**Background**

Car body plants want spot welds made by machine on lines where models change often. We need a floor-standing, six-axis hydraulic robot arm that carries a welding gun to taught points and can be re-taught for the next model. The hydraulic unit, the control cabinet and the gun exist already. About 250 arms will be built a year. It is mid-priced capital equipment: cost matters, but less than years of running in a body shop.

**Goals**

- Reach at least 2.4 m from the base's centreline to the tool face.
- Carry 45 kg, gun included, centred 254 mm in front of the tool face.
- Swing and raise the arm at 30 deg/s, tilt the tool at 90 deg/s and turn it at 120 deg/s, one motion at a time, under full load.
- Swing through at least 200 deg. Tilt the tool at least 80 deg each way in two planes, and turn it through at least 200 deg.
- Return to a taught point within 1.5 mm.
- Stop and hold the load if pressure or power fails.

**Constraints**

- Floor: eight M24 anchors on an 840 mm circle.
- Tool face: ISO 9409-1-100-6-M8, with a 63 mm recess.
- Supply: oil at 155 bar and 60 l/min, for the whole arm; air at 6 bar for the gun.
- Cabinet: for each axis one 40 mA valve driver, one resolver channel and one tachometer input; one 24 V output for the gun.
- Parked with its gun fitted, the arm stands no higher than 2.6 m. With the gun it weighs no more than 3 t, the limit of the plant's crane.
- Welding current must find no path into the arm.
- Surroundings: weld spatter, dust, oil mist and knocks from passing parts. Plant fitters must be able to service it with ordinary tools.

# The design

## What the load asks of each joint

The load's centre lies 254 mm beyond the tool face, so at full stretch it is 2.92 m from the base axis. There, 1.5 mm is only 0.5 mrad. Play decides this design before strength does.

I estimate 300 kg for upper arm and cylinder, 150 for the forearm and 120 for the wrist.

- Shoulder, stretched out level: 9.81 × (300×0.5 + 150×1.37 + 120×2.3 + 45×2.92) = 7.5 kN m.
- Elbow: 9.81 × (150×0.35 + 120×1.28 + 45×1.9) = 2.9 kN m.
- Wrist pitch: 9.81 × (120×0.26 + 45×0.89) = 0.7 kN m.

A servo valve at full flow leaves about two thirds of the 155 bar for the load, so each vane drive is sized on that.

## Joints without gears

| Joint | Chosen | Alternative, and why it loses |
|---|---|---|
| Base | Single-vane actuator on the axis | Rack and pinion: 0.1 mm of play between teeth at 100 mm radius moves the load's centre 2.9 mm. |
| Shoulder | Two-vane actuator | One vane gives 7.5 kN m running, exactly the static load; nothing is left to accelerate it. |
| Elbow | Cylinder under the upper arm | A vane for 4.3 kN m would weigh about 75 kg and hang 1 m out, adding 0.75 kN m at the shoulder. |
| Wrist | A vane actuator on each axis | Shafts and bevel gears: 0.1 mm of play at 40 mm radius moves the load's centre 2.2 mm. |

Stall torque is pressure × width × (bore² − hub²)/8 for each vane:

| Axis | Bore / hub / width, mm | Stall | Running | Needed |
|---|---|---|---|---|
| Base | 240 / 140 / 152 | 11.2 kN m | 7.5 | inertia only |
| Shoulder, two vanes | same | 22.4 kN m | 14.9 | 7.5 |
| Pitch, yaw | 108 / 62 / 80 | 1.21 kN m | 0.81 | 0.70 at pitch |
| Roll | 88 / 54 / 40 | 0.37 kN m | 0.25 | 45 kg up to 0.56 m off axis |

## A vane that pushes its own shaft sideways

A single vane leaves one side of the rotor under pressure: 15.5 MPa × 152 × 190 mm = 448 kN. Two full-complement roller bearings, with a static rating of 620 kN as a pair, carry it. Hardened dowels, not bolt friction, hold ring to covers. At the shoulder, ways drilled through vanes and rotor join opposite chambers, and the side loads cancel.

Vanes and abutments carry bronze-filled PTFE seals on rubber strips. Leak oil floods the bearings and leaves by one 6 mm line.

## No play between vane and arm

A loose spline with 0.04 mm of play at 45 mm radius would move the load's centre 2.6 mm. So none runs loose. Each coupling sleeve is shrunk onto one shaft, and its slit half is clamped on the other by two M12 screws. The arm's root is slit and clamped on the shoulder shaft by four. At the base, the resolver rides on the turntable and reads against a rod that stands still inside the rotor, so wind-up in the drive shaft lies inside the control loop.

## An elbow cylinder with a short lever at both ends

Bore 80 and rod 45 give 78 kN pushing and 53 pulling. On a 210 mm crank the lever shrinks to 54 mm at full stretch, where the load asks for 2.9/0.054 = 54 kN, just over two thirds of the push. But at 45 deg/s the piston then moves only 42 mm/s, so the valve loses little pressure. At full fold the lever is 56 mm.

The upper arm's tube sits 88 mm above the line between its joints, and the forearm's is offset 200 mm. Without that offset the folded forearm would run into the cylinder.

The upper tube, 180 square with a 10 mm wall, sees about 21 MPa at full stretch, from 54 kN of pull and 4.7 kN m of bending. The forearm tube, 150 × 170 × 8, sees about 13 MPa from the load. Both are sized for stiffness.

## Pieces at 250 a year

This volume pays for foundry patterns and drilling jigs, but not for dies.

| Pieces | Material | Process, and what it asks |
|---|---|---|
| Pedestals, turntable, drum housing | Cast iron | Sand cast, milled; draft and even walls |
| Arm root, knuckle | Cast steel | Sand cast; weldable to the tubes |
| Arm and forearm tubes | S355 | Sawn hollow section; the forearm's is not a stock size |
| Cheeks, drive plate, fork plates | S355 | Flame cut; seats machined |
| Actuator rings, covers, vanes, abutments | C45 | Cut or turned, milled, ground; ring bores run right through |
| Rotors, shafts, sleeves, drive hub | 42CrMo4 | Turned; splines hobbed or broached, with run-out |
| Vane and corner seals | Filled PTFE | Milled or turned |
| Manifolds, wrist link, roll carrier, cans | Aluminium 6061-T6 | Milled or turned; straight drillings |
| Connection box | S235 | Laser cut, folded |
| Gun insulator | Phenolic laminate | Milled |

Bought: the slewing ring (350 × 580 × 62), bearings, shaft seals, servo and blocking valves, resolvers, hoses and a 1 litre accumulator.

## Hoses and leads across moving joints

The pressure and return hoses hang in a slack loop from a shelf behind the shoulder. The signal conduit hangs beside them and ends at a terminal box on the turret. From the shelf the oil goes to the cylinder's manifold, over the elbow and down the forearm. Hoses at the wrist have swivel nuts, so tightening does not twist them. A junction board in the forearm box has no two plugs of one size.

## Keeping weld current out

The gun sits on a 5 mm laminate plate that stands out 8 mm all round its foot. Its screws run in insulating bushes and its locating pins are glass-epoxy. The steel bracket beside it is notched 11 mm clear.

## Assembly and service

1. Build each actuator on the bench.
2. Lower the base actuator, on its plate, into the lower pedestal. Add the upper pedestal and slewing ring.
3. Lower the turret into the coupling sleeve, and clamp the sleeve with a long key through plugged holes.
4. Lower the upper arm between the cheeks, push the shaft through, then add bearings and the shoulder drive.
5. Fit the forearm, wrist and gun, then hoses and leads. Flush, bleed, and zero each axis on its stop.

The cylinder comes off by two pins, each kept by one screw. The base actuator comes out only after turret and upper pedestal are lifted, which I accept for a drive inside the pedestal.

## Check against the brief

- **Reach 2.4 m:** met, 2.66 m level.
- **45 kg at 254 mm:** met on calculated torque at every joint but pitch. At full speed pitch is the tightest, using 0.70 of 0.81 kN m, and must be checked again with the weight of the brakes named below.
- **Speeds, one motion at a time:** met on flow; the elbow takes most, 50 of 60 l/min at 45 deg/s. Met on torque for swing, raise and turn. Tilt has only 0.11 kN m left for seal friction, acceleration and the brakes' weight: to be tested.
- **Ranges:** met: swing 240 deg, tilts 90 deg each way, turn 240 deg.
- **Return within 1.5 mm:** missed with the forearm plumb, elsewhere to be tested. The cylinder's two pins have 0.04 mm of play in each piece they join, which the load takes up until the forearm passes plumb. There it is free: 4 × 0.04 mm on the 56 mm lever at full fold is 5.4 mm at the load's centre, a miss. Keeping to 1.5 mm there leaves 0.044 mm for all four fits together, and the bore of one bought bush can vary by more. So both pins need joints without play, still to be worked out.
- **Stop and hold:** six blocking valves trap the oil when pressure falls, so the arm stops. If only power fails, the accumulator keeps them open until it has drained or the hydraulic unit dumps its pressure; the buyer must say whether it does so without current. Holding without limit is missed: oil creeps past vane seals. The arm must be parked folded, and propped for work under it. Shoulder, pitch, yaw and roll each need a spring-applied brake that oil pressure releases, its size and seat still to be worked out; at a guessed 10 kg each, 0.24 and 0.5 m beyond the pitch axis, those at yaw and roll take 0.07 of pitch's spare 0.11 kN m.
- **Parked height 2.6 m:** met, about 2.3 m over the hoses.
- **Mass 3 t:** met on an estimate of 2.3 t with the gun.
- **Floor, supply, cabinet:** met: eight 26 mm holes on 840 mm; 155 bar and at most 50 of 60 l/min for one motion, with 6 bar air for the gun; one 40 mA valve, one resolver and one tachometer per axis, and one 24 V air valve.
- **Tool face:** met: 63 mm recess, six M8 threads on 100 mm, 8 mm pin and the standard's 125 mm across.
- **Insulation:** provided; resistance to be tested.
- **Surroundings:** joints are sealed, to be tested; missed at the oil hoses, which lie open to spatter. A burnt one would spray oil into the sparks, so every oil hose outside the pedestal must get a spatter-proof sleeve, and the leak-oil line wider clips to suit. The thicker hoses need new paths, still to be worked out: one passes the forearm's tube with only 2.5 mm to spare. Knocks are not answered yet: only the roll valve has a guard, and what the other valves, the resolver cans and the bare leads withstand will decide where more guards must go.
- **Ordinary tools:** met for valves, sensors and cylinder; missed for the shrunk sleeves and hub, which need heating. Question to the buyer: may the plant keep an induction heater for these three?
- **Years of running:** not shown; the life of bearings, seals and welds must be worked out for the plant's duty cycle before release.
- **Cost:** not costed; pieces, bought parts and assembly have to be priced at 250 a year.

Two more weak spots. All six axes at full speed would need 136 l/min, so combined moves run slower. And about one main abutment in 25, by estimate, will not drop onto its dowels and must be swapped for the next.

I have yet to draw four changes into the model that follows: the brakes, the hose sleeves, the further guards and the cylinder's pin joints. They hold up its release.

design.py (build123d, millimetres) builds the pieces and their assembly, and ends with product, the parts list, where each made piece names the folder of its shop programs. Its other words: bodies: what moves as one, the first standing still; joins: how the copies of a body hold; joints: a tree, each at 0 in the pose drawn; loops: pins that close a linkage; cables: drawn only; order: each copy with the way it comes from, and how far; show: about six seconds of the product at work; stands: false if it is held, hung or bolted down; mounted: what a wall, door or bench holds; yearly: how many are made in a year; spec: the ratings, loads, sizes and flows of such a product; drives: what moves each axis; tools: tool points with their payload; tolerances: datums, sizes and fits that matter, by piece. Part 1 of 6:

FILE: design.py
"""Six-axis servo-hydraulic jointed-arm robot with a spot-welding gun: five direct-drive vane actuators and an elbow cylinder."""
import math
from collections import defaultdict, namedtuple
from functools import cache

from build123d import *


SHOULDER_HEIGHT = 1435
UPPER_ARM = 1016
FOREARM_RUN, FOREARM_OFFSET = 996, 200  # elbow to pitch axis, along and across the forearm's tube
PITCH_TO_YAW, YAW_TO_FACE = 240, 395
ARM_RISE, ELBOW_BEND, PITCH_BEND, ROLL_TURN, GUN_OPEN = 47, 147, -7, -34, 8
ARM_LOWEST, ARM_MIDDLE, ELBOW_FOLD = 7, 52, 14  # the vanes stand level at ARM_MIDDLE; the elbow closes ELBOW_FOLD further
BASE_SWEEP, SHOULDER_SWEEP, ELBOW_SWEEP, WRIST_SWEEP, ROLL_SWEEP = 240, 90, 150, 180, 240
OVERRUN = 3  # so far beyond each end of its range a vane lands flat on its abutment; the axis is zeroed there
PRESSURE = 15.5  # MPa
FIT, PRESS, PILOT, WIDE_PILOT, LEAD = 0.04, 0.03, 0.06, 0.1, 1  # running play, interference, play of a spigot (and of a wide one in a milled seat), lead-in chamfer
SEAT, SMALL_SEAT = 0.02, 0.015  # interference under a bearing's ring: k5 to m5 on a shaft (over and up to 30), M7 in a bore
MAIN_SEAT = 0.035  # and round a main bearing, whose heavy load wanders with the vane; its clearance is C3
DRAFT, CENTRE_HOLE = 1, 5
SEAL_LEAD, RING_LEAD, LEAD_WIDE = 20, 30, 1.5  # the cones that ease a sliding seal and an O-ring home, in degrees, and their usual width

# ---- Vane actuators
Chamber = namedtuple("Chamber", "bore hub width journal vane seat seal bar strip land screw screw_length screw_seat screw_rows screws_at pin")
MAIN = Chamber(240, 140, 152, 100, 58, 56, 8, 8, 3, 20, 12, 70, 104, 17, (-60, -30, 0, 30, 60), 8)
WRIST = Chamber(108, 62, 80, 40, 36, 22, 5, 4, 2, 6, 6, 35, 45, 10.5, (-27, -9, 9, 27), 6)
ROLL = Chamber(88, 54, 40, 35, 30, 19.5, 4, 3, 2, 5.5, 5, 25, 36, 8.5, (-12, 0, 12), 6)
# Two rows of screws keep a vane's root shut up to 6000, 700 and 300 N m; stall puts 4750, 630 and 180 on it.
VANE_PLAY, TIP_PLAY, SLOT_PLAY, SQUEEZE = 0.1, 0.15, 0.04, 0.8  # play at each end, at the tip and in the rotor; what is left of a rubber strip or cord
DOWEL_OVER = 0.015  # a hardened pin to ISO 8734, m6
DIAMOND_LAND, DIAMOND_FLANK = 0.2, 30  # a diamond pin's lands as a share of its diameter, and the angle of its flats
DIAMOND_PRESS, DIAMOND_PLAY = 0.02, 0.01  # its shank is p6, its head g6
FLANK_BAND, PIN_ZONE = 0.02, 0.016  # plus or minus on the flanks of a vane and of its slot; true position of the holes for a small abutment's dowels
LEG_PRESS, STOP_SHARE, ABUTMENT_RELIEF = 0.02, 0.45, 4
THRUST_PLAY, CORNER_PLAY = {MAIN: 0.08, WRIST: 0.03, ROLL: 0.03}, 0.6  # behind a corner seal, and in its bore
HUB_FILLET, HUB_FILLET_ROOM = 1, 0.8  # at the root of a wrist rotor's journals, and the corner seal's chamfer that clears it
FEEDS, FEED_WIDE, FEED_NOTCH, FEED_GROOVE = 4, 3, 1, 0.6  # the ways by which the oil gets behind it
CROSS_WAYS_AT, CROSS_PORT_AT = (-45, 45), 98  # the ways through two main vanes and their rotor, which join opposite chambers
Pins = namedtuple("Pins", "d half radius angle")
ABUTMENT_PINS = {MAIN: Pins(20, 20, 94, 12), WRIST: Pins(10, 12, 42, 30), ROLL: Pins(6, 6, 33.5, 18)}  # two in each cover
# A single vane pushes its rotor sideways with up to 450, 105 and 44 kN; each pair of full-complement roller bearings bears 620, 139 and 112.
Cover = namedtuple("Cover", "d thick bolts bolt bolt_circle seal_wide seal_cord glide bearing_d bearing_wide seat_deep ring_d cord lip lip_at drain_angle drain_at")
# From the chamber outward a cover holds corner seal, glide ring (ISO 7425-2), bearing, drain and lip seal (DIN 3760): every bearing runs in the leak oil.
MAIN_COVER = Cover(350, 60, 12, 20, 312, 6, 3, (111, 4.2), 150, 37, 42, 250, 4, (100, 150, 12), 72, 345, 51)  # NCF 3020
WRIST_COVER = Cover(148, 42, 8, 8, 128, 4, 2, (47.5, 3.2), 68, 21, 31, 112, 2.5, (40, 68, 8), 42, 270, 33)  # NCF 3008
ROLL_COVER = Cover(128, 40, 8, 8, 108, 4, 2, (42.5, 3.2), 62, 20, 30, 92, 2, (35, 62, 7), 40, 270, 31.5)  # NCF 3007
MAIN_PILOT, BEARING_RELIEF, DRAIN_LONG, DRAIN_SLANT = 162, 0.5, 84, 20  # the boss that holds a main cover's lip seal is the pilot for what the cover is bolted to
COVER_EYE, COVER_EYES_AT = 12, (45, 135)  # threads for two eye bolts DIN 580
Teeth = namedtuple("Teeth", "module count long neck radius backlash")  # involute splines
DRIVE_SPLINE, ROOT_SPLINE, WRIST_SPLINE = Teeth(2.5, 36, 58, 22, 5, 0.02), Teeth(2.5, 45, 200, 0, 0, 0.02), Teeth(1.5, 24, 22, 13, 3, 0)
SHRUNK_SPLINE = DRIVE_SPLINE._replace(backlash=-0.02)
# No spline runs loose: the drive hub and each sleeve's closed half are shrunk on at 180 C, each sleeve's slit half and the arm's root are clamped, and the fork arms are driven on.
# Each spline is engaged with the vane on its stop and the link at the same end of its swing; the shoulder shaft's two differ in count, and time the vanes in steps of 2 degrees.
ROLL_TAPER, TAPER_LONG, KEY, KEY_SEAT = 0.1, 26, (6, 6, 20), 13.5  # DIN 1448 shaft end, DIN 6885 key
DRAW_UP, FLANGE_GAP = 0.5, 2  # how far its bolt draws the tool flange up the taper, and the room that is then left behind the flange and under the washer
PAD_WIDE, PAD_HEIGHT = 170, 180  # the valve pad on a main ring
WRIST_BLOCK, WRIST_CORNER = 150, 20
MAIN_FACE = MAIN.width / 2 + MAIN_COVER.thick
MAIN_BEARING_TOP = MAIN_FACE - MAIN_COVER.seat_deep + MAIN_COVER.bearing_wide
MAIN_PROUD = MAIN_COVER.lip_at - MAIN_COVER.thick
MAIN_RECESS, MAIN_JOURNAL_END = MAIN_PROUD + 0.5, MAIN_FACE + MAIN_PROUD + 5
MAIN_DRIVE_END = MAIN_JOURNAL_END + DRIVE_SPLINE.neck + DRIVE_SPLINE.long
WRIST_FACE, ROLL_FACE = WRIST.width / 2 + WRIST_COVER.thick, ROLL.width / 2 + ROLL_COVER.thick
WRIST_JOURNAL_END = WRIST_FACE + 2
WRIST_SHAFT_END = WRIST_JOURNAL_END + WRIST_SPLINE.neck + WRIST_SPLINE.long
SHAFT_GAP, SLEEVE_D, SLEEVE_WAY = 0.4, 124, 130
SLEEVE_FROM, SLEEVE_TO = -DRIVE_SPLINE.long - DRIVE_SPLINE.neck, DRIVE_SPLINE.long  # from where the two shafts meet
SLEEVE_HEAD, SLEEVE_HEAD_FROM, SLEEVE_SLIT, SLEEVE_RELIEF, SLEEVE_RELIEF_FROM, PULLER_CIRCLE = 150, -6, 8, 97, -18, 124
PINCH_SCREW, PINCH_SEAT, PINCH_THREAD = (12, 40), 16, 27  # tightened to 130 N m, two keep both flanks of a sleeve's teeth loaded up to 27 kN m; the shoulder stalls at 22.4
SLEEVE_PINCH_X, SLEEVE_PINCH_Z = 60, (19, 43)
KEY_HOLE, KEY_PLUG_AT, BASE_SLEEVE_TURN, DRUM_SLEEVE_TURN = 16, 9, 5, 260  # a long key reaches them through plugged holes at the rear of pedestal and drum housing
Clip = namedtuple("Clip", "shaft thick groove back lug gap")  # DIN 471
MAIN_CLIP = Clip(100, 3, 96.5, 9, 9.6, 9.8)

# ---- Feedback units and their cans
UNIT_D, UNIT_HIGH, UNIT_FLANGE, UNIT_FLANGE_THICK, UNIT_CIRCLE, UNIT_PILOT = 64, 30, 90, 4, 78, 30
UNIT_SHAFT, UNIT_GAP, UNIT_GRIP, UNIT_COLLAR = 10, 16, 14, (16, 3)  # its stub is screwed into the shaft's end
CAN_D, CAN_BORE, CAN_CIRCLE, CAN_TOP, SHORT_CAN, LONG_CAN = 130, 100, 115, 5, 38, 80
CAN_FLAT, TURRET_CAN = 53, 40  # a flat that clears the pitch valve; the can between the cheeks
CAP_SPIGOT, CAP_SPIGOT_HIGH, CAP_SCREW = 112, 12, (5, 8)  # a cap is held on its spigot by two set screws
END_PLATE_D, END_PLATE_THICK, END_STEP_D, END_PLATE_HIGH, END_CIRCLE = 275, 26, 175, 38, 226
UNIT_SEAT, END_ROOM = MAIN_JOURNAL_END + UNIT_GAP - MAIN_FACE, MAIN_PROUD + 7
# The base's unit rides on the turntable, and reads against a rod that stands still inside rotor and drive shaft.
STILL_ROD_D, STILL_ROD_WAY, STILL_ROD_BUSH, ANCHOR_D, ANCHOR_THICK, ANCHOR_SOCKET = 20, 25, (23, 20), 250, 34, 6

# ---- Pedestal
FOOT_D, FOOT_THICK, ANCHOR_CIRCLE, ANCHOR_HOLE = 914, 40, 840, 26  # for 8 anchors M24
CONE_BOTTOM, SEAM_D, SEAM_HEIGHT, CONE_TOP, PEDESTAL_HEIGHT = 828, 728, 515, 644, 976
WALL, DECK, REGISTER_D, REGISTER_DEEP, REGISTER_PLAY = 25, 50, 620, 8, 0.3
DRIVE_PLATE_D, DRIVE_PLATE_THICK, DRIVE_PLATE_CIRCLE, DRIVE_SEAT, LEDGE, LEDGE_WAY = 500, 55, 450, 459, 35, 410
FLUTE_R, FLUTE_CIRCLE, FLUTE_FLOOR, SEAM_CIRCLE, FLUTE_START = 32, 690, 35, 680, 58
WINDOW_AT, WINDOW, PORT_PLATE, PORT_PAD = 318, (178, 240), (230, 300, 12), 4
PORT_ANGLE, HATCH_ANGLE, HATCH_THICK = 90, 45, 6  # the hatch is the way to the base's valves and tubes
SOCKET_THREAD, CONDUIT_THREAD = 32, 25
NOTICE, NOTICE_RADIUS, NOTICE_AT, NOTICE_ANGLE = (186, 254, 1), 350, 797, -153
SLEW_BORE, SLEW_RACE, SLEW_D, SLEW_HIGH, SLEW_STEP, SLEW_INNER_CIRCLE, SLEW_OUTER_CIRCLE = 350, 465, 580, 56, 6, 400, 540
SLEW_AT, THROAT_D, SLEW_GREASE_AT = 992, 300, [(245, 0), (0, 245)]
TICK_R, TICK_DEEP, TABLE_TICKS, TABLE_TICK_LONG, PEDESTAL_TICK, PEDESTAL_TICK_LONG = 5, 3, (-140, -93), 46, -111, 37  # cast marks for setting up
BASE_DRIVE_AT = DRIVE_SEAT - MAIN_FACE

# ---- Turret
TABLE_D, TABLE_BOTTOM, TABLE_TOP, SKIRT_BORE, TABLE_PAD = 664, 980, 1106, 610, 6
TABLE_THICK = TABLE_TOP - SLEW_AT - SLEW_HIGH - SLEW_STEP
HUB_D, HUB_FLANGE, HUB_LONG, HUB_CIRCLE, HUB_PILOT, HUB_CUP, HUB_WEB = 290, 25, 70, 260, 6, 230, 4
HUB_PLAY = 0.15  # in its recess; two dowels place the hub
RIM_SCREWS_AT, RIM_SCREW_BELOW = (175, 180), 21
CHEEK_LONG, CHEEK_THICK, CHEEK_INSIDE, CROWN_LONG, CROWN_HIGH, CHEEK_TICK_AT = 312, 110, 120, 300, 157, -114
CHEEK_HIGH, CHEEK_OUTSIDE = SHOULDER_HEIGHT - TABLE_TOP, CHEEK_INSIDE + CHEEK_THICK
CHEEK_RECESS, CHEEK_CIRCLE, CHEEK_FEET = 2, 200, [(x, y) for x in (-105, 105) for y in (-25, 25)]
LIFTING_THREAD, LIFTING_AT, CHEEK_GREASE_AT = 24, -90, (-15, 15)  # for two eye bolts DIN 580; for a grease nipple
Taper = namedtuple("Taper", "bore d wide")
SHOULDER_BEARING, ELBOW_BEARING = Taper(100, 150, 32), Taper(60, 95, 23)  # 32020 and 32012
SHOULDER_CONE_AT = 130
SHOULDER_SEAL = (125, SHOULDER_BEARING.d, 12)  # DIN 3760
NECK_D, NECK_LONG, FLANGE_D, FLANGE_THICK, HOUSING_LONG, FLANGE_CIRCLE, SPIGOT = 270, 72, 404, 18, 118, 378, 8
HOUSING_ROOM, HOUSING_FLOOR = SLEEVE_HEAD + 6, 12
DRUM_AT = CHEEK_OUTSIDE - CHEEK_RECESS + HOUSING_LONG + MAIN_FACE
FAR_CAP_D, FAR_CAP_FLANGE, FAR_CAP_HIGH, CUP_SPACER_BORE = 240, 20, 60, 136
SHIM = (120, 149.8, 1)  # DIN 988; under the far cap, it sets the shoulder bearings' preload
SHELF, SHELF_FROM, SHELF_SCREWS_AT = (570, 110, 25), 10, [(x, y) for x in (35, 85) for y in (-35, 35)]
HOSE_BLOCK, HOSE_BLOCK_AT = (100, 110, 90), 508
BOX, BOX_AT = (110, 75, 45), (60, 1200)  # terminal box on the near cheek

# ---- Upper arm: X runs from shoulder to elbow, +Y is the underside, +Z the drum's side
ARM_TUBE, ARM_WALL, ARM_LIFT, ARM_FROM, ARM_TO, FORK_BLOCK_TO, FORK_BLOCK_SLANT = 180, 10, 88, 255, 832, 920, 35
ROOT_R, ROOT_HALF, ROOT_PAD_D, ROOT_WALL, LUG_R, LUG_HALF = 95, 97, 150, 28, 42, 25
ROOT_BEAD, ROOT_BEADS_AT = (14, 3), (226, 246)  # wide, high
ROOT_SLIT, ROOT_PINCH_X, ROOT_PINCH_Z = 3, -72, (-72, -25, 25, 72)
ARM_CLIPS_AT = (700, 480)  # for the leak-oil hose, on the far side
PIVOT = (100, 105)  # the cylinder's rear pin
FORK_R, FORK_THICK = 105, 40
RETAINER_D, RETAINER_THICK, RETAINER_CIRCLE = 180, 12, 155
ELBOW_PIN_D, ELBOW_COLLAR, ELBOW_CONE_AT = 50, 72, 101
ELBOW_SEAL = (ELBOW_COLLAR, ELBOW_BEARING.d, 10)  # DIN 3760
FORK_OUTSIDE = ARM_TUBE / 2 + FORK_THICK
ELBOW_PIN_END = ELBOW_CONE_AT + ELBOW_BEARING.wide + 1

# ---- Elbow cylinder: X runs from the rear pin to the rod eye
CYL_BORE, BARREL_D, ROD_D, ROD_THREAD, PISTON_LONG, STROKE = 80, 95, 45, 30, 41, 409
BLOCK_HALF, BLOCK_BELOW, CAP_FROM, CAP_TO, CHAMBER_FROM, HEAD_LONG, HEAD_SOCKET = 55, 80, 50, 200, 105, 90, 15
TIE_AT, TIE_D, TRANSFER_AT, TRANSFER_D, TRANSFER_SOCKET, CYL_MANIFOLD_AT = 42, 14, 62, 16, 15, 120
GLAND_D, GLAND_LONG, HEAD_ROOM = 64, 45, 30
GLAND_CLOSURE = 0.05  # its bore is turned so much wider, as it closes when it is pressed into the head
CAP_CUSHION, HEAD_CUSHION, CUSHION_LONG, CUSHION_PLAY = 36, 56, 18, 0.25  # the piston's nose and collar throttle the oil at each end of the stroke
PISTON_D, PISTON_SEAL, GUIDE_BAND, GUIDE_BAND_AT = 79.4, (64.5, 6.3), (75, 9.7), 3  # grooves to ISO 7425-1 and ISO 10766
PIN_D, BUSH_D, BUSH_LONG, EYE_HALF, EYE_NECK, EYE_THREAD = 40, 44, 50, 30, 80, 36
CLEVIS_HALF, CLEVIS_OUTSIDE = LUG_HALF + 2, 41  # narrow, so that its pin draws out between the cheeks
PIN_HEAD, PIN_SCREW_AT = (68, 6), 27  # a screw through a pin's head keeps it in and still
CHAMBER_TO = CHAMBER_FROM + STROKE + PISTON_LONG
HEAD_FROM = CHAMBER_TO - HEAD_SOCKET
PISTON_TO_EYE = 611  # the piston bottoms before the crank reaches dead centre, and before the forearm reaches the accumulator

# ---- Forearm: X runs from elbow to wrist, +Y faces the pedestal
CRANK = (210, 2)
CRANK_HOLLOW_AT, CRANK_HOLLOW_R = (150, 95), 60  # in the crank's back, where the fork block's edge comes when the elbow is folded
FORE_DEEP, FORE_WIDE, FORE_WALL, FORE_FROM, FORE_TO = 150, 170, 8, 150, 810
KNUCKLE_R, KNUCKLE_PAD_D, KNUCKLE_PAD, KNUCKLE_SLOT, KNUCKLE_WALL, CRANK_R = 75, 120, 3, 66, 24, 44
SPLICE, SPLICE_AT, SPLICE_RIM, KNUCKLE_TICK = (100, 124, 6), 145, (8, 1.5), ((45, -173), (32, -142))
HOSE_BAR, HOSE_BAR_AT, HOSE_BAR_PORTS = (55, 35, 245), (338, 40), (160, 215)
TRAY, TRAY_AT, TRAY_SHEET, TRAY_FACE = (320, 160, 63), 450, 3, 20
GLANDS_AT = [(-134, -52), (-81, -52), (-108, -4), (-28, -52), (25, -52), (-2, -4)]
POSTS_AT = [(x, y) for x in (-145, 145) for y in (-20, 60)]
BOARD, BOARD_AT, BOARD_POST = (90, 110, 1.6), (85, 0), 10
TRUNK_PLUG_AT, PLUG_HIGH = (-25, 0), 12  # keyed headers on the board
LEAD_PLUGS_AT = {"pitch feedback": (5, -32), "yaw feedback": (5, -1), "roll feedback": (5, 32), "pitch valve": (28, -28), "yaw valve": (28, -10), "roll valve": (28, 8), "air valve": (28, 26)}
JUNCTION, JUNCTION_AT = (110, 60, 80), (745, -140)
JUNCTION_OUTLETS_AT, FORE_CLIPS_AT = (-24, 9, 42), (730, 490, 250)
CLAMP_AT, CLAMP_BAR, CLAMP_BORE = (905, -100), 8, 64

# ---- Wrist
FORK_ARM_WIDE, FORK_ARM_THICK, FORK_ARM_LONG, FORK_INSIDE, FORK_SCREW_AT = 124, 35, 146, 84, 24
FORK_SPAN, FORK_MIDDLE = 240, FORK_INSIDE + FORK_ARM_THICK / 2
WRIST_PLATE = FOREARM_RUN - FORK_ARM_LONG - FORE_TO
LINK_THICK, LINK_SCREWS_AT = PITCH_TO_YAW - WRIST_BLOCK, [(u, w) for u in (-56, 56) for w in (-25, 25)]
BRACKET_FOOT, BRACKET_WIDE, BRACKET_THICK, BRACKET_SCREW_AT, BRACKET_DOWEL_AT = (78, 112), 110, 12, 42, (100, 28)
BRACKET_TOP = WRIST_SHAFT_END + UNIT_GAP
CARRIER_THICK = 80
ROLL_AT = FORK_ARM_LONG + CARRIER_THICK + ROLL_FACE
ROLL_PORT_AT = 39.5
ROLL_TAIL_END = ROLL_AT - FORK_ARM_LONG - UNIT_GAP
TOOL_FACE = YAW_TO_FACE - ROLL_AT
TOOL_D, TOOL_CIRCLE, TOOL_RECESS, TOOL_RECESS_DEEP = 125, 100, 63, 6  # ISO 9409-1-100-6-M8
FLANGE_WASHER, FLANGE_POCKET = (13, 42, 5), 44  # sunk with its bolt under the recess
GUARD_FROM, GUARD_TO, GUARD_ROOT, GUARD_TOP, GUARD_BOTTOM, GUARD_FLANGE, GUARD_SHEET = 90, 246, 98, 228, 206, 110, 3
AIR_PLATE, AIR_PLATE_AT, AIR_VALVE_AT, AIR_VALVE_HIGH = (130, 70, 20), 270, 285, 116
ADAPTER_LONG, ADAPTER_WAIST = 70, 120
GUN_PLATE_THICK, GUN_BRACKET, GUN_BRACKET_AT, GUN_SHEET = 20, (100, 100, 140), -135, 6
GUN_PIVOT, GUN_REACH = (-150, 95), 290
INSULATOR, INSULATING_BUSH, WASHER = 5, (8.2, 10.9, 17, 2), (8.4, 16, 1.6)  # they keep the welding current out of the robot
INSULATOR_RIM, GUN_GAP = 8, 11  # the insulator stands out all round the gun's foot, and the bracket keeps further off still

# ---- Valves and manifolds
VALVE_PORT, VALVE_SCREWS_AT = 11.1, [(x, y) for x in (-32.5, 32.5) for y in (-22.2, 22.2)]  # ISO 10372-04: P toward +x, T toward -x, A and B on y
VALVE_PIN_AT, VALVE_PIN_HOLE = (12.7, -9.9), (3.5, 4)  # its locating pin
VALVE, VALVE_CAP, VALVE_PLUG_AT, BLOCKER_THICK = (80, 60, 40), 22, 48, 40
MANIFOLD, MANIFOLD_PORT, MANIFOLD_VALVE_AT, MANIFOLD_CROSS = (160, 96, 100), 45, 55, 18
MANIFOLD_SCREWS_AT = [(x, y) for x in (-48, 48) for y in (-36, 36)]
SMALL_MANIFOLD, SMALL_LONG, SMALL_SHORT, SMALL_VALVE_BACK = (96, 48), 102, 82, 41  # wide and thick; lengths; valve from the outer end
SMALL_PORT_DEEP, SMALL_FEED_DEEP, SMALL_SCREW_DEEP, SMALL_SCREW_AT, PITCH_VALVE_AT, YAW_VALVE_AT = 12, 35, 28, 38, 116, 152
SMALL_HOSE_AT, SMALL_HOSE_DEEP, SMALL_CROSS_DEEP = 18, 37, 39.5  # the hose ports lie far enough apart for a spanner
BIG_WAY, SMALL_WAY, BIG_PORT, SMALL_PORT, PORT_PITCH = 8, 6, 22, 12, 1.5
PORTS, SPOT_FACE = {BIG_PORT: (28, 17), SMALL_PORT: (18, 13)}, 1  # ISO 9974-1: the spot face on which a stud's soft ring seals, and the thread's depth
TAPER_THREAD, FINE_WAY, DRAIN_D = 8, 4, 6  # M8 x 1 for the taper studs of leak-oil fittings and grease nipples
PORT_RING, PORT_RING_SEAT = (9, 2), (13.2, 1.5)

# ---- P-clips for the leak-oil hose, DIN 3016
P_CLIP_D = 6  # diameter of the cable, pipe or hose that it holds
P_CLIP_W = 12  # width of the steel band
P_CLIP_T = 0.8  # thickness of the band
P_CLIP_LINER = 1.5  # thickness of the rubber under the band
P_CLIP_BEND = 1.5  # inner radius of the upper leg's bend
P_CLIP_HOLE = 5.3  # screw hole
P_CLIP_HX = 11.5  # from the bundle's axis to the screw
P_CLIP_END = 17.5  # from the bundle's axis to the legs' end
P_CLIP_RUN = 4.0  # straight rubber on the lower leg
P_CLIP_ARC = 275  # how far the rubber goes round the loop
P_CLIP_WIDE = 14.4  # width over the rubber
P_CLIP_LEGS, P_CLIP_AXIS = 2 * P_CLIP_T + 0.2, P_CLIP_T + P_CLIP_LINER + P_CLIP_D / 2

# ---- Screws: pitch, clearance hole, head, counterbore, hexagon key or spanner
# Socket screws are of class 12.9, bolts and tie rods of 10.9. Vane screws, the flange bolt, the still rod's screw, the feedback stubs and both ends of the piston rod are thread-locked.
Metric = namedtuple("Metric", "pitch clear head counterbore key spanner")
METRIC = {3: Metric(0.5, 3.4, 5.5, 6.5, 2.5, 5.5), 4: Metric(0.7, 4.5, 7, 8, 3, 7), 5: Metric(0.8, 5.5, 8.5, 9.5, 4, 8), 6: Metric(1, 6.6, 10, 11, 5, 10),
          8: Metric(1.25, 9, 13, 15, 6, 13), 10: Metric(1.5, 11, 16, 18, 8, 16), 12: Metric(1.75, 13.5, 18, 20, 10, 18), 14: Metric(2, 15.5, 21, 24, 12, 21),
          16: Metric(2, 17.5, 24, 26, 14, 24), 20: Metric(2.5, 22, 30, 33, 17, 30)}

PAIR = (-1, 1)
ON_FLOOR = (Align.CENTER, Align.CENTER, Align.MIN)
HANGING = (Align.CENTER, Align.CENTER, Align.MAX)
FLIP = Rot(0, 180, 0)
FACING = {"+Z": Rot(0, 0, 0), "-Z": FLIP, "+X": Rot(0, 90, 0), "-X": Rot(0, -90, 0), "+Y": Rot(-90, 0, 0), "-Y": Rot(90, 0, 0)}


def tan(degrees):
    return math.tan(math.radians(degrees))


def polar(radius, degrees):
    return radius * math.cos(math.radians(degrees)), radius * math.sin(math.radians(degrees))


def bolt_circle(d, count, start=0):
    return [polar(d / 2, start + 360 * k / count) for k in range(count)]


def on(side, level, points=((0, 0),)):
    """Places on a face that looks toward side; the points give the two other coordinates, in the order x, y, z."""
    k = "XYZ".index(side[1])
    return [Pos(*p[:k], level, *p[k:]) * FACING[side] for p in points]


# ---- Holes: each place has its z pointing out of the metal
Holes = namedtuple("Holes", "name places d depth through tap pitch thread reamed sink_d sink", defaults=(False, 0, 0, 0, False, 0, 0))


def drilled(name, places, d, depth, through=False, seat=(0, 0)):
    return Holes(name, places, d, depth, through, sink_d=seat[0], sink=seat[1])


def clearance(name, places, size, depth, sunk=0):
    return Holes(name, places, METRIC[size].clear, depth, True, sink_d=METRIC[size].counterbore if sunk else 0, sink=sunk)


def tapped(name, places, size, thread, through=False, pitch=None):
    pitch = pitch or METRIC[size].pitch
    return Holes(name, places, round((size - pitch) * 20) / 20, thread if through else thread + math.ceil(3 * pitch), through, size, pitch, thread)


def reamed(name, places, d, depth, through=False):
    return Holes(name, places, d, depth, through, reamed=True)


def port(name, places, size):
    spot_face, thread = PORTS[size]
    return tapped(name, places, size, thread, pitch=PORT_PITCH)._replace(sink_d=spot_face, sink=SPOT_FACE)


def fine_way(name, places, long):
    """The thread for a taper stud, and the narrow way that goes on from its hole."""
    thread = tapped(name, places, TAPER_THREAD, 8, pitch=1)
    wide = min(long - 6, 12 * thread.d)
    return [thread._replace(depth=wide), drilled(name + " way", [place * Pos(0, 0, -wide) for place in places], FINE_WAY, long - wide + 1, through=True)]


def pinch_holes(x, zs, top, slit):
    """The holes of screws that come from +y and draw a slit shut; the slit lies between two values of y."""
    (size, _), (low, high), points = PINCH_SCREW, slit, [(x, z) for z in zs]
    return [clearance("pinch screws", on("+Y", top, points), size, top - high, top - PINCH_SEAT), tapped("pinch threads", on("+Y", low, points), size, PINCH_THREAD + low)]


def key_holes(turn, level, outside, inside):
    """Holes through a round wall, in line with the screws of a sleeve that stands at that turn and level."""
    mouth, end = (math.ceil(math.sqrt((d / 2) ** 2 - (SLEEVE_PINCH_X + k * KEY_HOLE / 2) ** 2)) for d, k in zip((outside, inside), PAIR))
    return drilled("key holes", [Rot(0, 0, turn) * p for p in on("+Y", mouth, [(SLEEVE_PINCH_X, level + z) for z in SLEEVE_PINCH_Z])], KEY_HOLE, mouth - end + 2, through=True)


def radial(r, degrees, z):
    """A place on a cylinder about z; its y runs round it."""
    return Rot(0, 0, degrees) * Pos(r, 0, z) * FACING["+X"]


def drill(*patterns):
    """Cuts patterns of holes into the part that is being built."""
    for h in patterns:
        mouth = (h.tap or h.d) / 2
        points = [(0, 1), *([(h.sink_d / 2, 1), (h.sink_d / 2, -h.sink), (mouth, -h.sink)] if h.sink else [(mouth, 1)])]
        if h.through:
            points += [(mouth, -h.depth - 0.5), (0, -h.depth - 0.5)]
        else:
            points += [(mouth, -h.thread), (h.d / 2, -h.thread)] * bool(h.tap) + [(h.d / 2, -h.depth), (0, -h.depth - h.d / 2 / tan(59) * (h.d <= 25))]
        cutter = Solid.revolve(Face(Wire.make_polygon([(r, 0, z) for r, z in points])), 360, Axis.Z)
        with Locations(*h.places):
            add(cutter, mode=Mode.SUBTRACT)


def seats(holes):
    """Where the heads of screws and the collars of fittings bear."""
    return [place * Pos(0, 0, -holes.sink) for place in holes.places]


def from_seats(holes):
    """The holes without their counterbores."""
    return holes._replace(places=seats(holes), depth=holes.depth - holes.sink, sink=0)


# ---- Sketches
def outline(*corners, plane=Plane.XY):
    """A polygon of (x, y) or (x, y, edge): a positive edge is a chamfer, a negative one a radius."""
    with BuildSketch() as sketch:
        Polygon(*[c[:2] for c in corners], align=None)
        for x, y, edge in [c for c in corners if len(c) > 2 and c[2]]:
            corner = sketch.vertices().sort_by_distance((x, y, 0))[0]
            chamfer(corner, edge) if edge > 0 else fillet(corner, -edge)
    face = sketch.face()
    return plane.location * (face if face.normal_at().Z > 0 else -face)


def section(*corners):
    """The half section of a round piece, from (diameter, z) or (diameter, z, edge)."""
    return outline(*[(d / 2, *rest) for d, *rest in corners], plane=Plane.XZ)


def rectangle(x0, y0, x1, y1, radius=0, plane=Plane.XY):
    return outline((x0, y0, -radius), (x1, y0, -radius), (x1, y1, -radius), (x0, y1, -radius), plane=plane)


def belt(*wheels):
    """The outline that runs anticlockwise round circles (x, y, r); r = 0 is a corner, a negative r a hollow."""
    runs = []
    for (x0, y0, r0), (x1, y1, r1) in zip(wheels, wheels[1:] + wheels[:1]):
        heading = math.atan2(y1 - y0, x1 - x0) + math.asin((r0 - r1) / math.hypot(x1 - x0, y1 - y0))
        out = Vector(math.sin(heading), -math.cos(heading))
        runs.append((Vector(x0, y0) + out * r0, Vector(x1, y1) + out * r1, r1))
    with BuildSketch() as sketch:
        with BuildLine():
            for (start, end, r), (following, _, _) in zip(runs, runs[1:] + runs[:1]):
                Line(start, end)
                if r:
                    TangentArc(end, following, tangent=end - start)
        make_face()
    face = sketch.face()
    return face if face.normal_at().Z > 0 else -face


def tooth_half_angle(teeth, radius, thinner):
    pitch_r, pressure = teeth.module * teeth.count / 2, math.radians(20)
    at = math.acos(min(1, pitch_r * math.cos(pressure) / radius))
    return math.degrees((math.pi * teeth.module / 2 - thinner) / 2 / pitch_r + math.tan(pressure) - pressure - math.tan(at) + at)


def spline_tip(teeth):
    return teeth.module * (teeth.count + 2)


def spline_root(teeth):
    return teeth.module * (teeth.count - 2.5)


def spline_bore(teeth):
    """Inside teeth are stubs, which stay clear of the hobbed root's fillet."""
    return teeth.module * (teeth.count - 1)


def cut_spline(teeth, z0, z1):
    """Cuts the gaps of an outside spline into the shaft that is being built."""
    radii = [spline_root(teeth) / 2, teeth.module * teeth.count / 2, spline_tip(teeth) / 2 + 0.1]
    flank = [(r, tooth_half_angle(teeth, r, teeth.backlash)) for r in radii]
    step = 360 / teeth.count
    with BuildSketch() as gap:
        with BuildLine():
            left, right = ThreePointArc(*[polar(r, a) for r, a in flank]), ThreePointArc(*[polar(r, step - a) for r, a in flank])
            Line(left @ 0, right @ 0)
            Polyline(left @ 1, polar(radii[-1] + 1, step / 2), right @ 1)
        make_face()
    extrude([Pos(0, 0, z0) * Rot(0, 0, step * k) * gap.face() for k in range(teeth.count)], z1 - z0, dir=(0, 0, 1), mode=Mode.SUBTRACT)


def spline_hole(teeth, turn=0):
    """The corners of the broach for an inside spline."""
    low, high = spline_bore(teeth) / 2 - 0.3, spline_tip(teeth) / 2 + 0.15 * teeth.module
    flank = [(r, tooth_half_angle(teeth, r, 0)) for r in (low + (high - low) * k / 5 for k in range(6))]
    tooth = [(r, -a) for r, a in flank] + flank[::-1]
    return [polar(r, turn + a + 360 * k / teeth.count) for k in range(teeth.count) for r, a in tooth]


def broach_spline(teeth, z0, z1, turn=0):
    extrude(outline(*spline_hole(teeth, turn), plane=Plane.XY.offset(z0)), z1 - z0, mode=Mode.SUBTRACT)


def bore_section(d, top, floor, lead=LEAD, both=False, slope=45):
    """A bore along z with a lead-in at top, and at floor too if it goes through."""
    way = math.copysign(lead / tan(slope), top - floor)
    far = [(d, floor + way), (d + 2 * lead, floor)] if both else [(d, floor)]
    return section((0, top), (d + 2 * lead, top), (d, top - way), *far, (0, floor))


def bore(*sizes, at=Pos(0, 0, 0), **edges):
    cutter = Solid.revolve(bore_section(*sizes, **edges), 360, Axis.Z)
    with Locations(at):
        add(cutter, mode=Mode.SUBTRACT)


def seal_lead(d, z, way, wide=LEAD_WIDE, slope=SEAL_LEAD):
    """The corners of the cone at an end that looks along way, over which a seal slides; a negative width opens a bore."""
    return [(d, z - way * abs(wide) / tan(slope)), (d - 2 * wide, z)]


def clip_groove(clip, d, z, way=1):
    """The corners of a circlip's groove that starts at z on a diameter d."""
    return [(d, z), (clip.groove, z), (clip.groove, z + way * (clip.thick + 0.15)), (d, z + way * (clip.thick + 0.15))]


def groove(d, floor, wide, z):
    """The corners of a groove about z on a diameter d, rising."""
    return [(d, z - wide / 2), (floor, z - wide / 2), (floor, z + wide / 2), (d, z + wide / 2)]


def ring_groove(d, cord, z):
    return groove(d, d - 2 * SQUEEZE * cord, 1.2 * cord, z)


# ======== Vane actuators. A ring lies about z with an abutment toward +y; a vane points along +x.
def cover_bolts(cover):
    return bolt_circle(cover.bolt_circle, cover.bolts, 0 if cover is MAIN_COVER else 180 / cover.bolts)


# Diameter, depth in the cover, and places; all are round and hardened, as they carry a single vane's side load from ring to cover.
# Two meet in the middle of each hole in the ring, so that neither can work out of its cover
COVER_DOWELS = {MAIN_COVER: (20, 24, [at for k in PAIR for at in bolt_circle(302, 2, k * 15)]), WRIST_COVER: (10, 15, bolt_circle(130, 4, 45)), ROLL_COVER: (8, 12, bolt_circle(ROLL_COVER.bolt_circle, 2))}


def dowel_holes(name, places, d, half):
    return reamed(name, places, d, half + 1)


def cover_dowel_holes(name, cover, side, level):
    d, half, points = COVER_DOWELS[cover]
    return dowel_holes(name, on(side, level, points), d, half)


def on_both_ends(holes):
    return [holes, holes._replace(places=[FLIP * place for place in holes.places])]


def ring_dowel_holes(c, cover):
    """They go right through, and each cover's are reamed through them."""
    return cover_dowel_holes("cover dowels", cover, "-Z", -c.width / 2)._replace(depth=c.width, through=True)


MAIN_PORTS = [(MANIFOLD_PORT, -VALVE_PORT), (-MANIFOLD_PORT, VALVE_PORT)]
MAIN_RING_BOLTS = clearance("through bolts", on("+Z", MAIN.width / 2, cover_bolts(MAIN_COVER)), MAIN_COVER.bolt, MAIN.width)
MAIN_RING_PAD_HOLES = [drilled("oil ports", on("+Y", PAD_HEIGHT, MAIN_PORTS), BIG_WAY, PAD_HEIGHT - 105, through=True),
                       tapped("manifold screws", on("+Y", PAD_HEIGHT, MANIFOLD_SCREWS_AT), 10, 17)]


def main_ring_outline(stock=0):
    with BuildSketch() as sketch:
        Circle(MAIN_COVER.d / 2)
        Rectangle(PAD_WIDE, PAD_HEIGHT + stock, align=(Align.CENTER, Align.MIN))
    return sketch.face()


def actuator_ring(c, shape, holes):
    """Its bore is ground right through, and keeps sharp edges for the seals' corners."""
    with BuildPart() as ring:
        extrude(shape, c.width / 2, both=True)
        Cylinder(c.bore / 2, c.width, mode=Mode.SUBTRACT)
        drill(*holes)
    return ring.part


def make_main_ring():
    return actuator_ring(MAIN, main_ring_outline(), [MAIN_RING_BOLTS, *MAIN_RING_PAD_HOLES, ring_dowel_holes(MAIN, MAIN_COVER)])


WRIST_PORTS = [(-VALVE_PORT, 0), (VALVE_PORT, 0)]
WRIST_RING_SCREWS = [tapped("cover screws", on(side, z, cover_bolts(WRIST_COVER)), WRIST_COVER.bolt, 20) for side, z in (("+Z", WRIST.width / 2), ("-Z", -WRIST.width / 2))]
WRIST_RING_DOWELS = ring_dowel_holes(WRIST, WRIST_COVER)
LINK_DOWELS_AT = [(k * LINK_SCREWS_AT[-1][0], 0) for k in PAIR]
WRIST_RING_FOOT_HOLES = [drilled("oil ports", on("+Y", WRIST_BLOCK / 2, WRIST_PORTS), SMALL_WAY, 25, through=True), tapped("link screws", on("+Y", WRIST_BLOCK / 2, LINK_SCREWS_AT), 10, 19),
                         dowel_holes("link dowels", on("+Y", WRIST_BLOCK / 2, LINK_DOWELS_AT), 8, 8)]


def wrist_ring_outline(stock=0):
    half, foot = WRIST_COVER.d / 2, WRIST_BLOCK / 2 + stock
    return outline((-half, foot), (-half, -half, -3 * WRIST_CORNER), (half, -half, -3 * WRIST_CORNER), (half, foot))


def make_wrist_ring():
    return actuator_ring(WRIST, wrist_ring_outline(), [*WRIST_RING_SCREWS, *WRIST_RING_FOOT_HOLES, WRIST_RING_DOWELS])


ROLL_RING_BOLTS = clearance("through bolts", on("+Z", ROLL.width / 2, cover_bolts(ROLL_COVER)), ROLL_COVER.bolt, ROLL.width)


def roll_ring_section(bore=ROLL.bore):
    return section((bore, -ROLL.width / 2), (ROLL_COVER.d, -ROLL.width / 2, 0.5), (ROLL_COVER.d, ROLL.width / 2, 0.5), (bore, ROLL.width / 2))


def make_roll_ring():
    return turned(roll_ring_section(), [ROLL_RING_BOLTS, ring_dowel_holes(ROLL, ROLL_COVER)])


def slot_depth(c):
    """A seal's slot holds the PTFE bar and the rubber strip behind it."""
    return c.bar + SQUEEZE * c.strip


def seal_tip(c):
    """How far out the flat face of a seal lies, its edges touching the bore."""
    return math.floor(20 * math.sqrt(c.bore ** 2 - c.seal ** 2) / 2) / 20


def abutment_pin_holes(c, side, level, turns=(0,)):
    pins = ABUTMENT_PINS[c]
    return dowel_holes("abutment dowels", on(side, level, [polar(pins.radius, turn + 90 + k * pins.angle) for turn in turns for k in PAIR]), pins.d, pins.half)


def abutment_holes(c):
    return on_both_ends(abutment_pin_holes(c, "+Z", c.width / 2))


def abutment_outline(c, stop):
    """A vane that points stop degrees above +x lies flat on its flank; behind the flank it is cut back from the oil port."""
    tip, back = c.hub / 2 + TIP_PLAY, c.bore / 2 - FIT
    flank = [(r, stop + math.degrees(math.asin(c.vane / 2 / r))) for r in (tip, tip + STOP_SHARE * (back - tip))]
    land = math.degrees(math.acos(c.land / back))
    right = [polar(*corner) for corner in (*flank, (c.bore / 2 - ABUTMENT_RELIEF, (flank[1][1] + land) / 2), (back, land))]
    left = [(-x, y) for x, y in right[::-1]]
    with BuildSketch() as sketch:
        with BuildLine():
            Polyline(*right)
            ThreePointArc(right[-1], (0, back), left[0])
            Polyline(*left)
            ThreePointArc(left[-1], (0, tip), right[0])
        make_face()
    return sketch.face()


def abutment_slot_floors(c):
    return c.hub / 2 + slot_depth(c), seal_tip(c) - slot_depth(c)


def abutment(c, stop):
    """It is ground as wide as its ring, and stands on dowels in both covers."""
    with BuildPart() as block:
        extrude(abutment_outline(c, stop), c.width / 2, both=True)
        for floor, outside in zip(abutment_slot_floors(c), (0, c.bore)):
            extrude(rectangle(-c.seal / 2, floor, c.seal / 2, outside), c.width, both=True, mode=Mode.SUBTRACT)
        drill(*abutment_holes(c))
    return block.part


# A single vane swings about -y, the shoulder's pair about the x axis.
BASE_STOP, WRIST_STOP, ROLL_STOP = (sweep / 2 + OVERRUN - 90 for sweep in (BASE_SWEEP, WRIST_SWEEP, ROLL_SWEEP))
SHOULDER_STOP = SHOULDER_SWEEP / 2 + OVERRUN


def make_base_abutment():
    return abutment(MAIN, BASE_STOP)


def make_shoulder_abutment():
    return abutment(MAIN, SHOULDER_STOP)


def make_wrist_abutment():
    return abutment(WRIST, WRIST_STOP)


def make_roll_abutment():
    return abutment(ROLL, ROLL_STOP)


def seal_recess(c):
    """Wider than the hub, which thus never touches a cover."""
    return c.hub + 2 * TIP_PLAY


def cover_bores(c, cover):
    """Diameter and floor of the bores from the outer face: seat of bearing and lip seal, relief under the bearing's inner ring, shaft way."""
    floor = cover.thick - cover.seat_deep
    return [(cover.bearing_d - (MAIN_SEAT if c is MAIN else SEAT), floor), ((c.journal + 2 * cover.bearing_d) // 3, floor - BEARING_RELIEF), (c.journal + 0.2, cover.seal_wide + cover.glide[1])]


def cover_section(c, cover):
    """The glide ring's seat is open toward the corner seal, which closes it."""
    (seat, floor), (relief, relief_floor), (way, glide_floor) = cover_bores(c, cover)
    lead, glide = LEAD if c is MAIN else 0.5, cover.glide[0]
    boss = [(MAIN_PILOT - WIDE_PILOT, cover.thick), (MAIN_PILOT - WIDE_PILOT, cover.lip_at, lead)] * (c is MAIN)
    return section((seal_recess(c), 0), (cover.d, 0, lead), (cover.d, cover.thick, 2 * lead), *boss, (seat, cover.lip_at, lead), (seat, floor), (relief, floor), (relief, relief_floor),
                   (way, relief_floor), (way, glide_floor), (glide, glide_floor), (glide, cover.seal_wide, 0.25), (seal_recess(c), cover.seal_wide))


def cover_groove(cover):
    """The O-ring's groove in the inner face: inside and outside diameter, depth."""
    return cover.ring_d - 0.7 * cover.cord, cover.ring_d + 2 * cover.cord, 0.75 * cover.cord


def drain_holes(cover):
    """What seeps past the glide ring runs through the bearing, and is led off before the lip seal. In a main cover the way's inner end is drilled aslant, out of the bore."""
    mouth = radial(cover.d / 2, cover.drain_angle, cover.drain_at)
    if cover is not MAIN_COVER:
        return fine_way("leak oil", [mouth], (cover.d - cover.bearing_d) / 2)
    run = (cover.d - cover.bearing_d) / 2 - DRAIN_LONG + 3
    start = radial(cover.bearing_d / 2 - 1, cover.drain_angle, cover.drain_at + run * tan(DRAIN_SLANT)) * Rot(0, 180 + DRAIN_SLANT, 0)
    return [tapped("leak oil", [mouth], TAPER_THREAD, 8, pitch=1)._replace(depth=DRAIN_LONG), drilled("leak oil way", [start], FINE_WAY, run + 1)]


def cover_holes(c, cover, sunk, abutments=(0,)):
    return [clearance("bolts", on("+Z", cover.thick, cover_bolts(cover)), cover.bolt, cover.thick, sunk), cover_dowel_holes("ring dowels", cover, "-Z", 0), abutment_pin_holes(c, "-Z", 0, abutments)]


def carrier_dowel_holes(name, level):
    return dowel_holes(name, on("+Z", level, bolt_circle(ROLL_COVER.bolt_circle, 2)), 8, 8)


def actuator_cover(c, cover, holes):
    inside, outside, deep = cover_groove(cover)
    with BuildPart() as plate:
        revolve(cover_section(c, cover))
        revolve(section((inside, 0), (outside, 0), (outside, deep), (inside, deep)), mode=Mode.SUBTRACT)
        drill(*holes, *drain_holes(cover))
    return plate.part


END_SCREWS_AT = bolt_circle(END_CIRCLE, 6, 30)
END_THREADS = tapped("end plate screws", on("+Z", MAIN_COVER.thick, END_SCREWS_AT), 8, 16)
COVER_EYES = tapped("eye bolts", on("+Z", MAIN_COVER.thick, [polar(MAIN_COVER.bolt_circle / 2, angle) for angle in COVER_EYES_AT]), COVER_EYE, 24)
MAIN_COVER_HOLES, BASE_COVER_HOLES = [*cover_holes(MAIN, MAIN_COVER, 0, (0, 180)), END_THREADS, COVER_EYES], [*cover_holes(MAIN, MAIN_COVER, 0), END_THREADS]
WRIST_COVER_HOLES, ROLL_COVER_HOLES = cover_holes(WRIST, WRIST_COVER, 9), cover_holes(ROLL, ROLL_COVER, 9)

ROLL_PORTS = [(-VALVE_PORT, ROLL_PORT_AT), (VALVE_PORT, ROLL_PORT_AT)]
PORT_COVER_HOLES = [*cover_holes(ROLL, ROLL_COVER, 0), drilled("oil ports", on("+Z", ROLL_COVER.thick, ROLL_PORTS), 5, ROLL_COVER.thick, through=True),
                    carrier_dowel_holes("carrier dowels", ROLL_COVER.thick)]


def make_main_cover():
    return actuator_cover(MAIN, MAIN_COVER, MAIN_COVER_HOLES)


def make_base_cover():
    return actuator_cover(MAIN, MAIN_COVER, BASE_COVER_HOLES)


def make_wrist_cover():
    return actuator_cover(WRIST, WRIST_COVER, WRIST_COVER_HOLES)


def make_roll_cover():
    return actuator_cover(ROLL, ROLL_COVER, ROLL_COVER_HOLES)


def make_port_cover():
    return actuator_cover(ROLL, ROLL_COVER, PORT_COVER_HOLES)


def journal(c):
    return c.journal + (SEAT if c.journal > 30 else SMALL_SEAT)


def hub_corners(c, radius=0):
    half = c.width / 2
    return [(journal(c), -half, -radius), (c.hub, -half), (c.hub, half), (journal(c), half, -radius)]


def splined_end(teeth, shoulder_d, z, way):
    """The corners from a shoulder at z over the hob's run-out to the shaft's end."""
    neck, start, end = math.floor(spline_root(teeth) - 0.5), z + way * teeth.neck, z + way * (teeth.neck + teeth.long)
    lead = min(LEAD_WIDE, math.floor(shoulder_d - spline_tip(teeth)) / 2)
    return [*seal_lead(shoulder_d, z, way, lead), (neck, z, -teeth.radius), (neck, start), (spline_tip(teeth), start), (spline_tip(teeth), end, LEAD), (0, end)]


def vane_screws_at(c):
    return [(k * c.screw_rows, z) for k in PAIR for z in c.screws_at]


def vane_seat_holes(c, side):
    """The threads in a rotor's slot, and the dowel that sets the vane's end play."""
    engaged, face = c.screw_length - (c.screw_seat - c.seat), "+X" if side > 0 else "-X"
    return [tapped("vane screws", on(face, side * c.seat, vane_screws_at(c)), c.screw, math.ceil(engaged + 1.5 * METRIC[c.screw].pitch)), dowel_holes("vane dowel", on(face, side * c.seat), c.pin, c.pin)]


def unit_hole(z):
    return tapped("feedback stub", on("+Z", z), UNIT_SHAFT, UNIT_GRIP + 2)


def rotor(c, profile, sides, splines, holes):
    with BuildPart() as shaft:
        revolve(profile)
        for side in sides:
            extrude(rectangle(side * c.seat, -c.vane / 2, side * c.hub, c.vane / 2), c.width / 2, both=True, mode=Mode.SUBTRACT)
            drill(*vane_seat_holes(c, side))
        for teeth, z0, z1 in splines:
            cut_spline(teeth, z0, z1)
        drill(*holes)
    return shaft.part


def main_rotor_section():
    """A split filler ring lies in each circlip's groove while the glide ring passes over it."""
    d = journal(MAIN)
    return section(*splined_end(DRIVE_SPLINE, d, -MAIN_JOURNAL_END, -1)[::-1], *clip_groove(MAIN_CLIP, d, -MAIN_BEARING_TOP, -1)[::-1], *hub_corners(MAIN),
                   *clip_groove(MAIN_CLIP, d, MAIN_BEARING_TOP), *seal_lead(d, MAIN_JOURNAL_END, 1), (0, MAIN_JOURNAL_END))


BASE_ROTOR_SPLINES, SHOULDER_ROTOR_SPLINES = ([(teeth, -MAIN_DRIVE_END, teeth.long - MAIN_DRIVE_END)] for teeth in (SHRUNK_SPLINE, DRIVE_SPLINE))


def still_rod_way(top, long):
    return drilled("way for the still rod", on("+Z", top), STILL_ROD_WAY, long, through=True)


def make_base_rotor():
    return rotor(MAIN, main_rotor_section(), [1], BASE_ROTOR_SPLINES, [still_rod_way(MAIN_JOURNAL_END, MAIN_JOURNAL_END + MAIN_DRIVE_END)])


ROTOR_WAYS = [drilled("cross ways", on(side, x, [(0, z) for z in CROSS_WAYS_AT]), BIG_WAY, MAIN.seat, through=True) for side, x in (("+X", MAIN.seat), ("-X", -MAIN.seat))]


def make_shoulder_rotor():
    return rotor(MAIN, main_rotor_section(), [1, -1], SHOULDER_ROTOR_SPLINES, [unit_hole(MAIN_JOURNAL_END), *ROTOR_WAYS])


def wrist_rotor_section():
    return section(*splined_end(WRIST_SPLINE, journal(WRIST), -WRIST_JOURNAL_END, -1)[::-1], *hub_corners(WRIST, HUB_FILLET), *splined_end(WRIST_SPLINE, journal(WRIST), WRIST_JOURNAL_END, 1))


WRIST_ROTOR_SPLINES = [(WRIST_SPLINE, -WRIST_SHAFT_END, WRIST_SPLINE.long - WRIST_SHAFT_END), (WRIST_SPLINE, WRIST_SHAFT_END - WRIST_SPLINE.long, WRIST_SHAFT_END)]


def make_wrist_rotor():
    return rotor(WRIST, wrist_rotor_section(), [1], WRIST_ROTOR_SPLINES, [unit_hole(WRIST_SHAFT_END)])


TAPER_FROM, TOOL_BACK = ROLL_FACE + 0.5, ROLL_FACE + FLANGE_GAP
ROLL_NOSE = TOOL_BACK + TAPER_LONG
KEY_AT = TOOL_BACK + TAPER_LONG / 2
ROLL_ROTOR_HOLES = [tapped("feedback stub", on("-Z", -ROLL_TAIL_END), UNIT_SHAFT, UNIT_GRIP + 2), tapped("flange bolt", on("+Z", ROLL_NOSE), 12, 28)]


def taper_d(z):
    return journal(ROLL) - ROLL_TAPER * (z - TAPER_FROM)


def roll_rotor_section():
    d = journal(ROLL)
    return section((0, -ROLL_TAIL_END), *seal_lead(d, -ROLL_TAIL_END, -1)[::-1], *hub_corners(ROLL), (d, TAPER_FROM), (taper_d(ROLL_NOSE), ROLL_NOSE, 0.5), (0, ROLL_NOSE))


def key_outline():
    with BuildSketch() as sketch:
        SlotOverall(KEY[2], KEY[0])
    return Pos(KEY_SEAT, 0, KEY_AT) * FACING["+X"] * sketch.face()


def make_roll_rotor():
    with BuildPart() as shaft:
        add(rotor(ROLL, roll_rotor_section(), [1], [], ROLL_ROTOR_HOLES))
        extrude(key_outline(), KEY[1], dir=(1, 0, 0), mode=Mode.SUBTRACT)
    return shaft.part


def vane_slot_floor(c):
    return seal_tip(c) - slot_depth(c)


def vane_outline(c):
    with BuildSketch() as sketch:
        Circle(c.bore / 2 - TIP_PLAY)
        with Locations((c.seat + c.bore / 2, 0)):
            Rectangle(c.bore, c.vane - SLOT_PLAY, mode=Mode.INTERSECT)
    return sketch.face()


def vane_holes(c):
    return [clearance("vane screws", on("+X", c.bore / 2, vane_screws_at(c)), c.screw, c.bore / 2 - c.seat, c.bore / 2 - c.screw_seat), dowel_holes("dowel", on("-X", c.seat), c.pin, c.pin)]


def vane_end_slot(c, z):
    return rectangle(c.seat - c.seal, -c.seal / 2, c.bore / 2 + c.seal, c.seal / 2, plane=Plane.XY.offset(z))


def vane_relief(c, z):
    """Outside the hub a vane's ends clear the covers; inside they lie flush with the hub's, so that the corner seal has a closed face to bear on."""
    inside, outside = ([polar(r, angle) for angle in (-50, 0, 50)] for r in (c.hub / 2, c.bore / 2 + c.seal))
    with BuildSketch() as sketch:
        with BuildLine():
            for arc in (inside, outside):
                ThreePointArc(*arc)
            for k in (0, -1):
                Line(inside[k], outside[k])
        make_face()
    return Pos(0, 0, z) * sketch.face()


def vane(c, ways=()):
    half = c.width / 2
    with BuildPart() as block:
        extrude(vane_outline(c), half, both=True)
        for z in (half - VANE_PLAY, -half):
            extrude(vane_relief(c, z), VANE_PLAY, dir=(0, 0, 1), mode=Mode.SUBTRACT)
        extrude(rectangle(vane_slot_floor(c), -c.seal / 2, c.bore, c.seal / 2), half, both=True, mode=Mode.SUBTRACT)
        for z in (c.width / 2 - slot_depth(c), -c.width / 2):
            extrude(vane_end_slot(c, z), slot_depth(c), mode=Mode.SUBTRACT)
        drill(*vane_holes(c), *ways)
    return block.part


VANE_WAYS = [drilled("cross ways", on("-X", MAIN.seat, [(0, z) for z in CROSS_WAYS_AT]), BIG_WAY, CROSS_PORT_AT - MAIN.seat + 5, seat=PORT_RING_SEAT),
             *[drilled("flank port", on(side, way * (MAIN.vane - SLOT_PLAY) / 2, [(CROSS_PORT_AT, z)]), BIG_WAY - 1, MAIN.vane / 2) for side, way, z in zip(("-Y", "+Y"), PAIR, CROSS_WAYS_AT)]]


def make_main_vane():
    return vane(MAIN, VANE_WAYS)


def make_wrist_vane():
    return vane(WRIST)


def make_roll_vane():
    return vane(ROLL)


def seal_radius(c):
    return 2.5 if c is MAIN else 1.5


def frame_outline(c, outside, inside, radii):
    """A frame round a vane's three edges, between two depths under them: its back lies along x = 0, its legs run toward -x."""
    half, legs = c.width / 2 + LEG_PRESS, seal_tip(c) - c.seat
    out, within = ([(-legs, deep - half), (-deep, deep - half, -r), (-deep, half - deep, -r), (-legs, half - deep)] for deep, r in zip((outside, inside), radii))
    return outline(*out, *within[::-1])


def seal_outline(c):
    return frame_outline(c, 0, c.bar, (0, seal_radius(c)))


def bar_outline(c):
    return rectangle(-c.bar, -c.width / 2 - LEG_PRESS, 0, c.width / 2 + LEG_PRESS)


def seal_bar(c, shape):
    """All sliding seals are of bronze-filled PTFE; a narrow one beds into the bore with an eighth of its strip's spring."""
    with BuildPart() as bar:
        extrude(shape, (c.seal - 0.1) / 2, both=True)
    return bar.part


def make_main_seal():
    return seal_bar(MAIN, seal_outline(MAIN))


def make_main_abutment_seal():
    return seal_bar(MAIN, bar_outline(MAIN))


def make_wrist_seal():
    return seal_bar(WRIST, seal_outline(WRIST))


def make_wrist_abutment_seal():
    return seal_bar(WRIST, bar_outline(WRIST))


def make_roll_seal():
    return seal_bar(ROLL, seal_outline(ROLL))
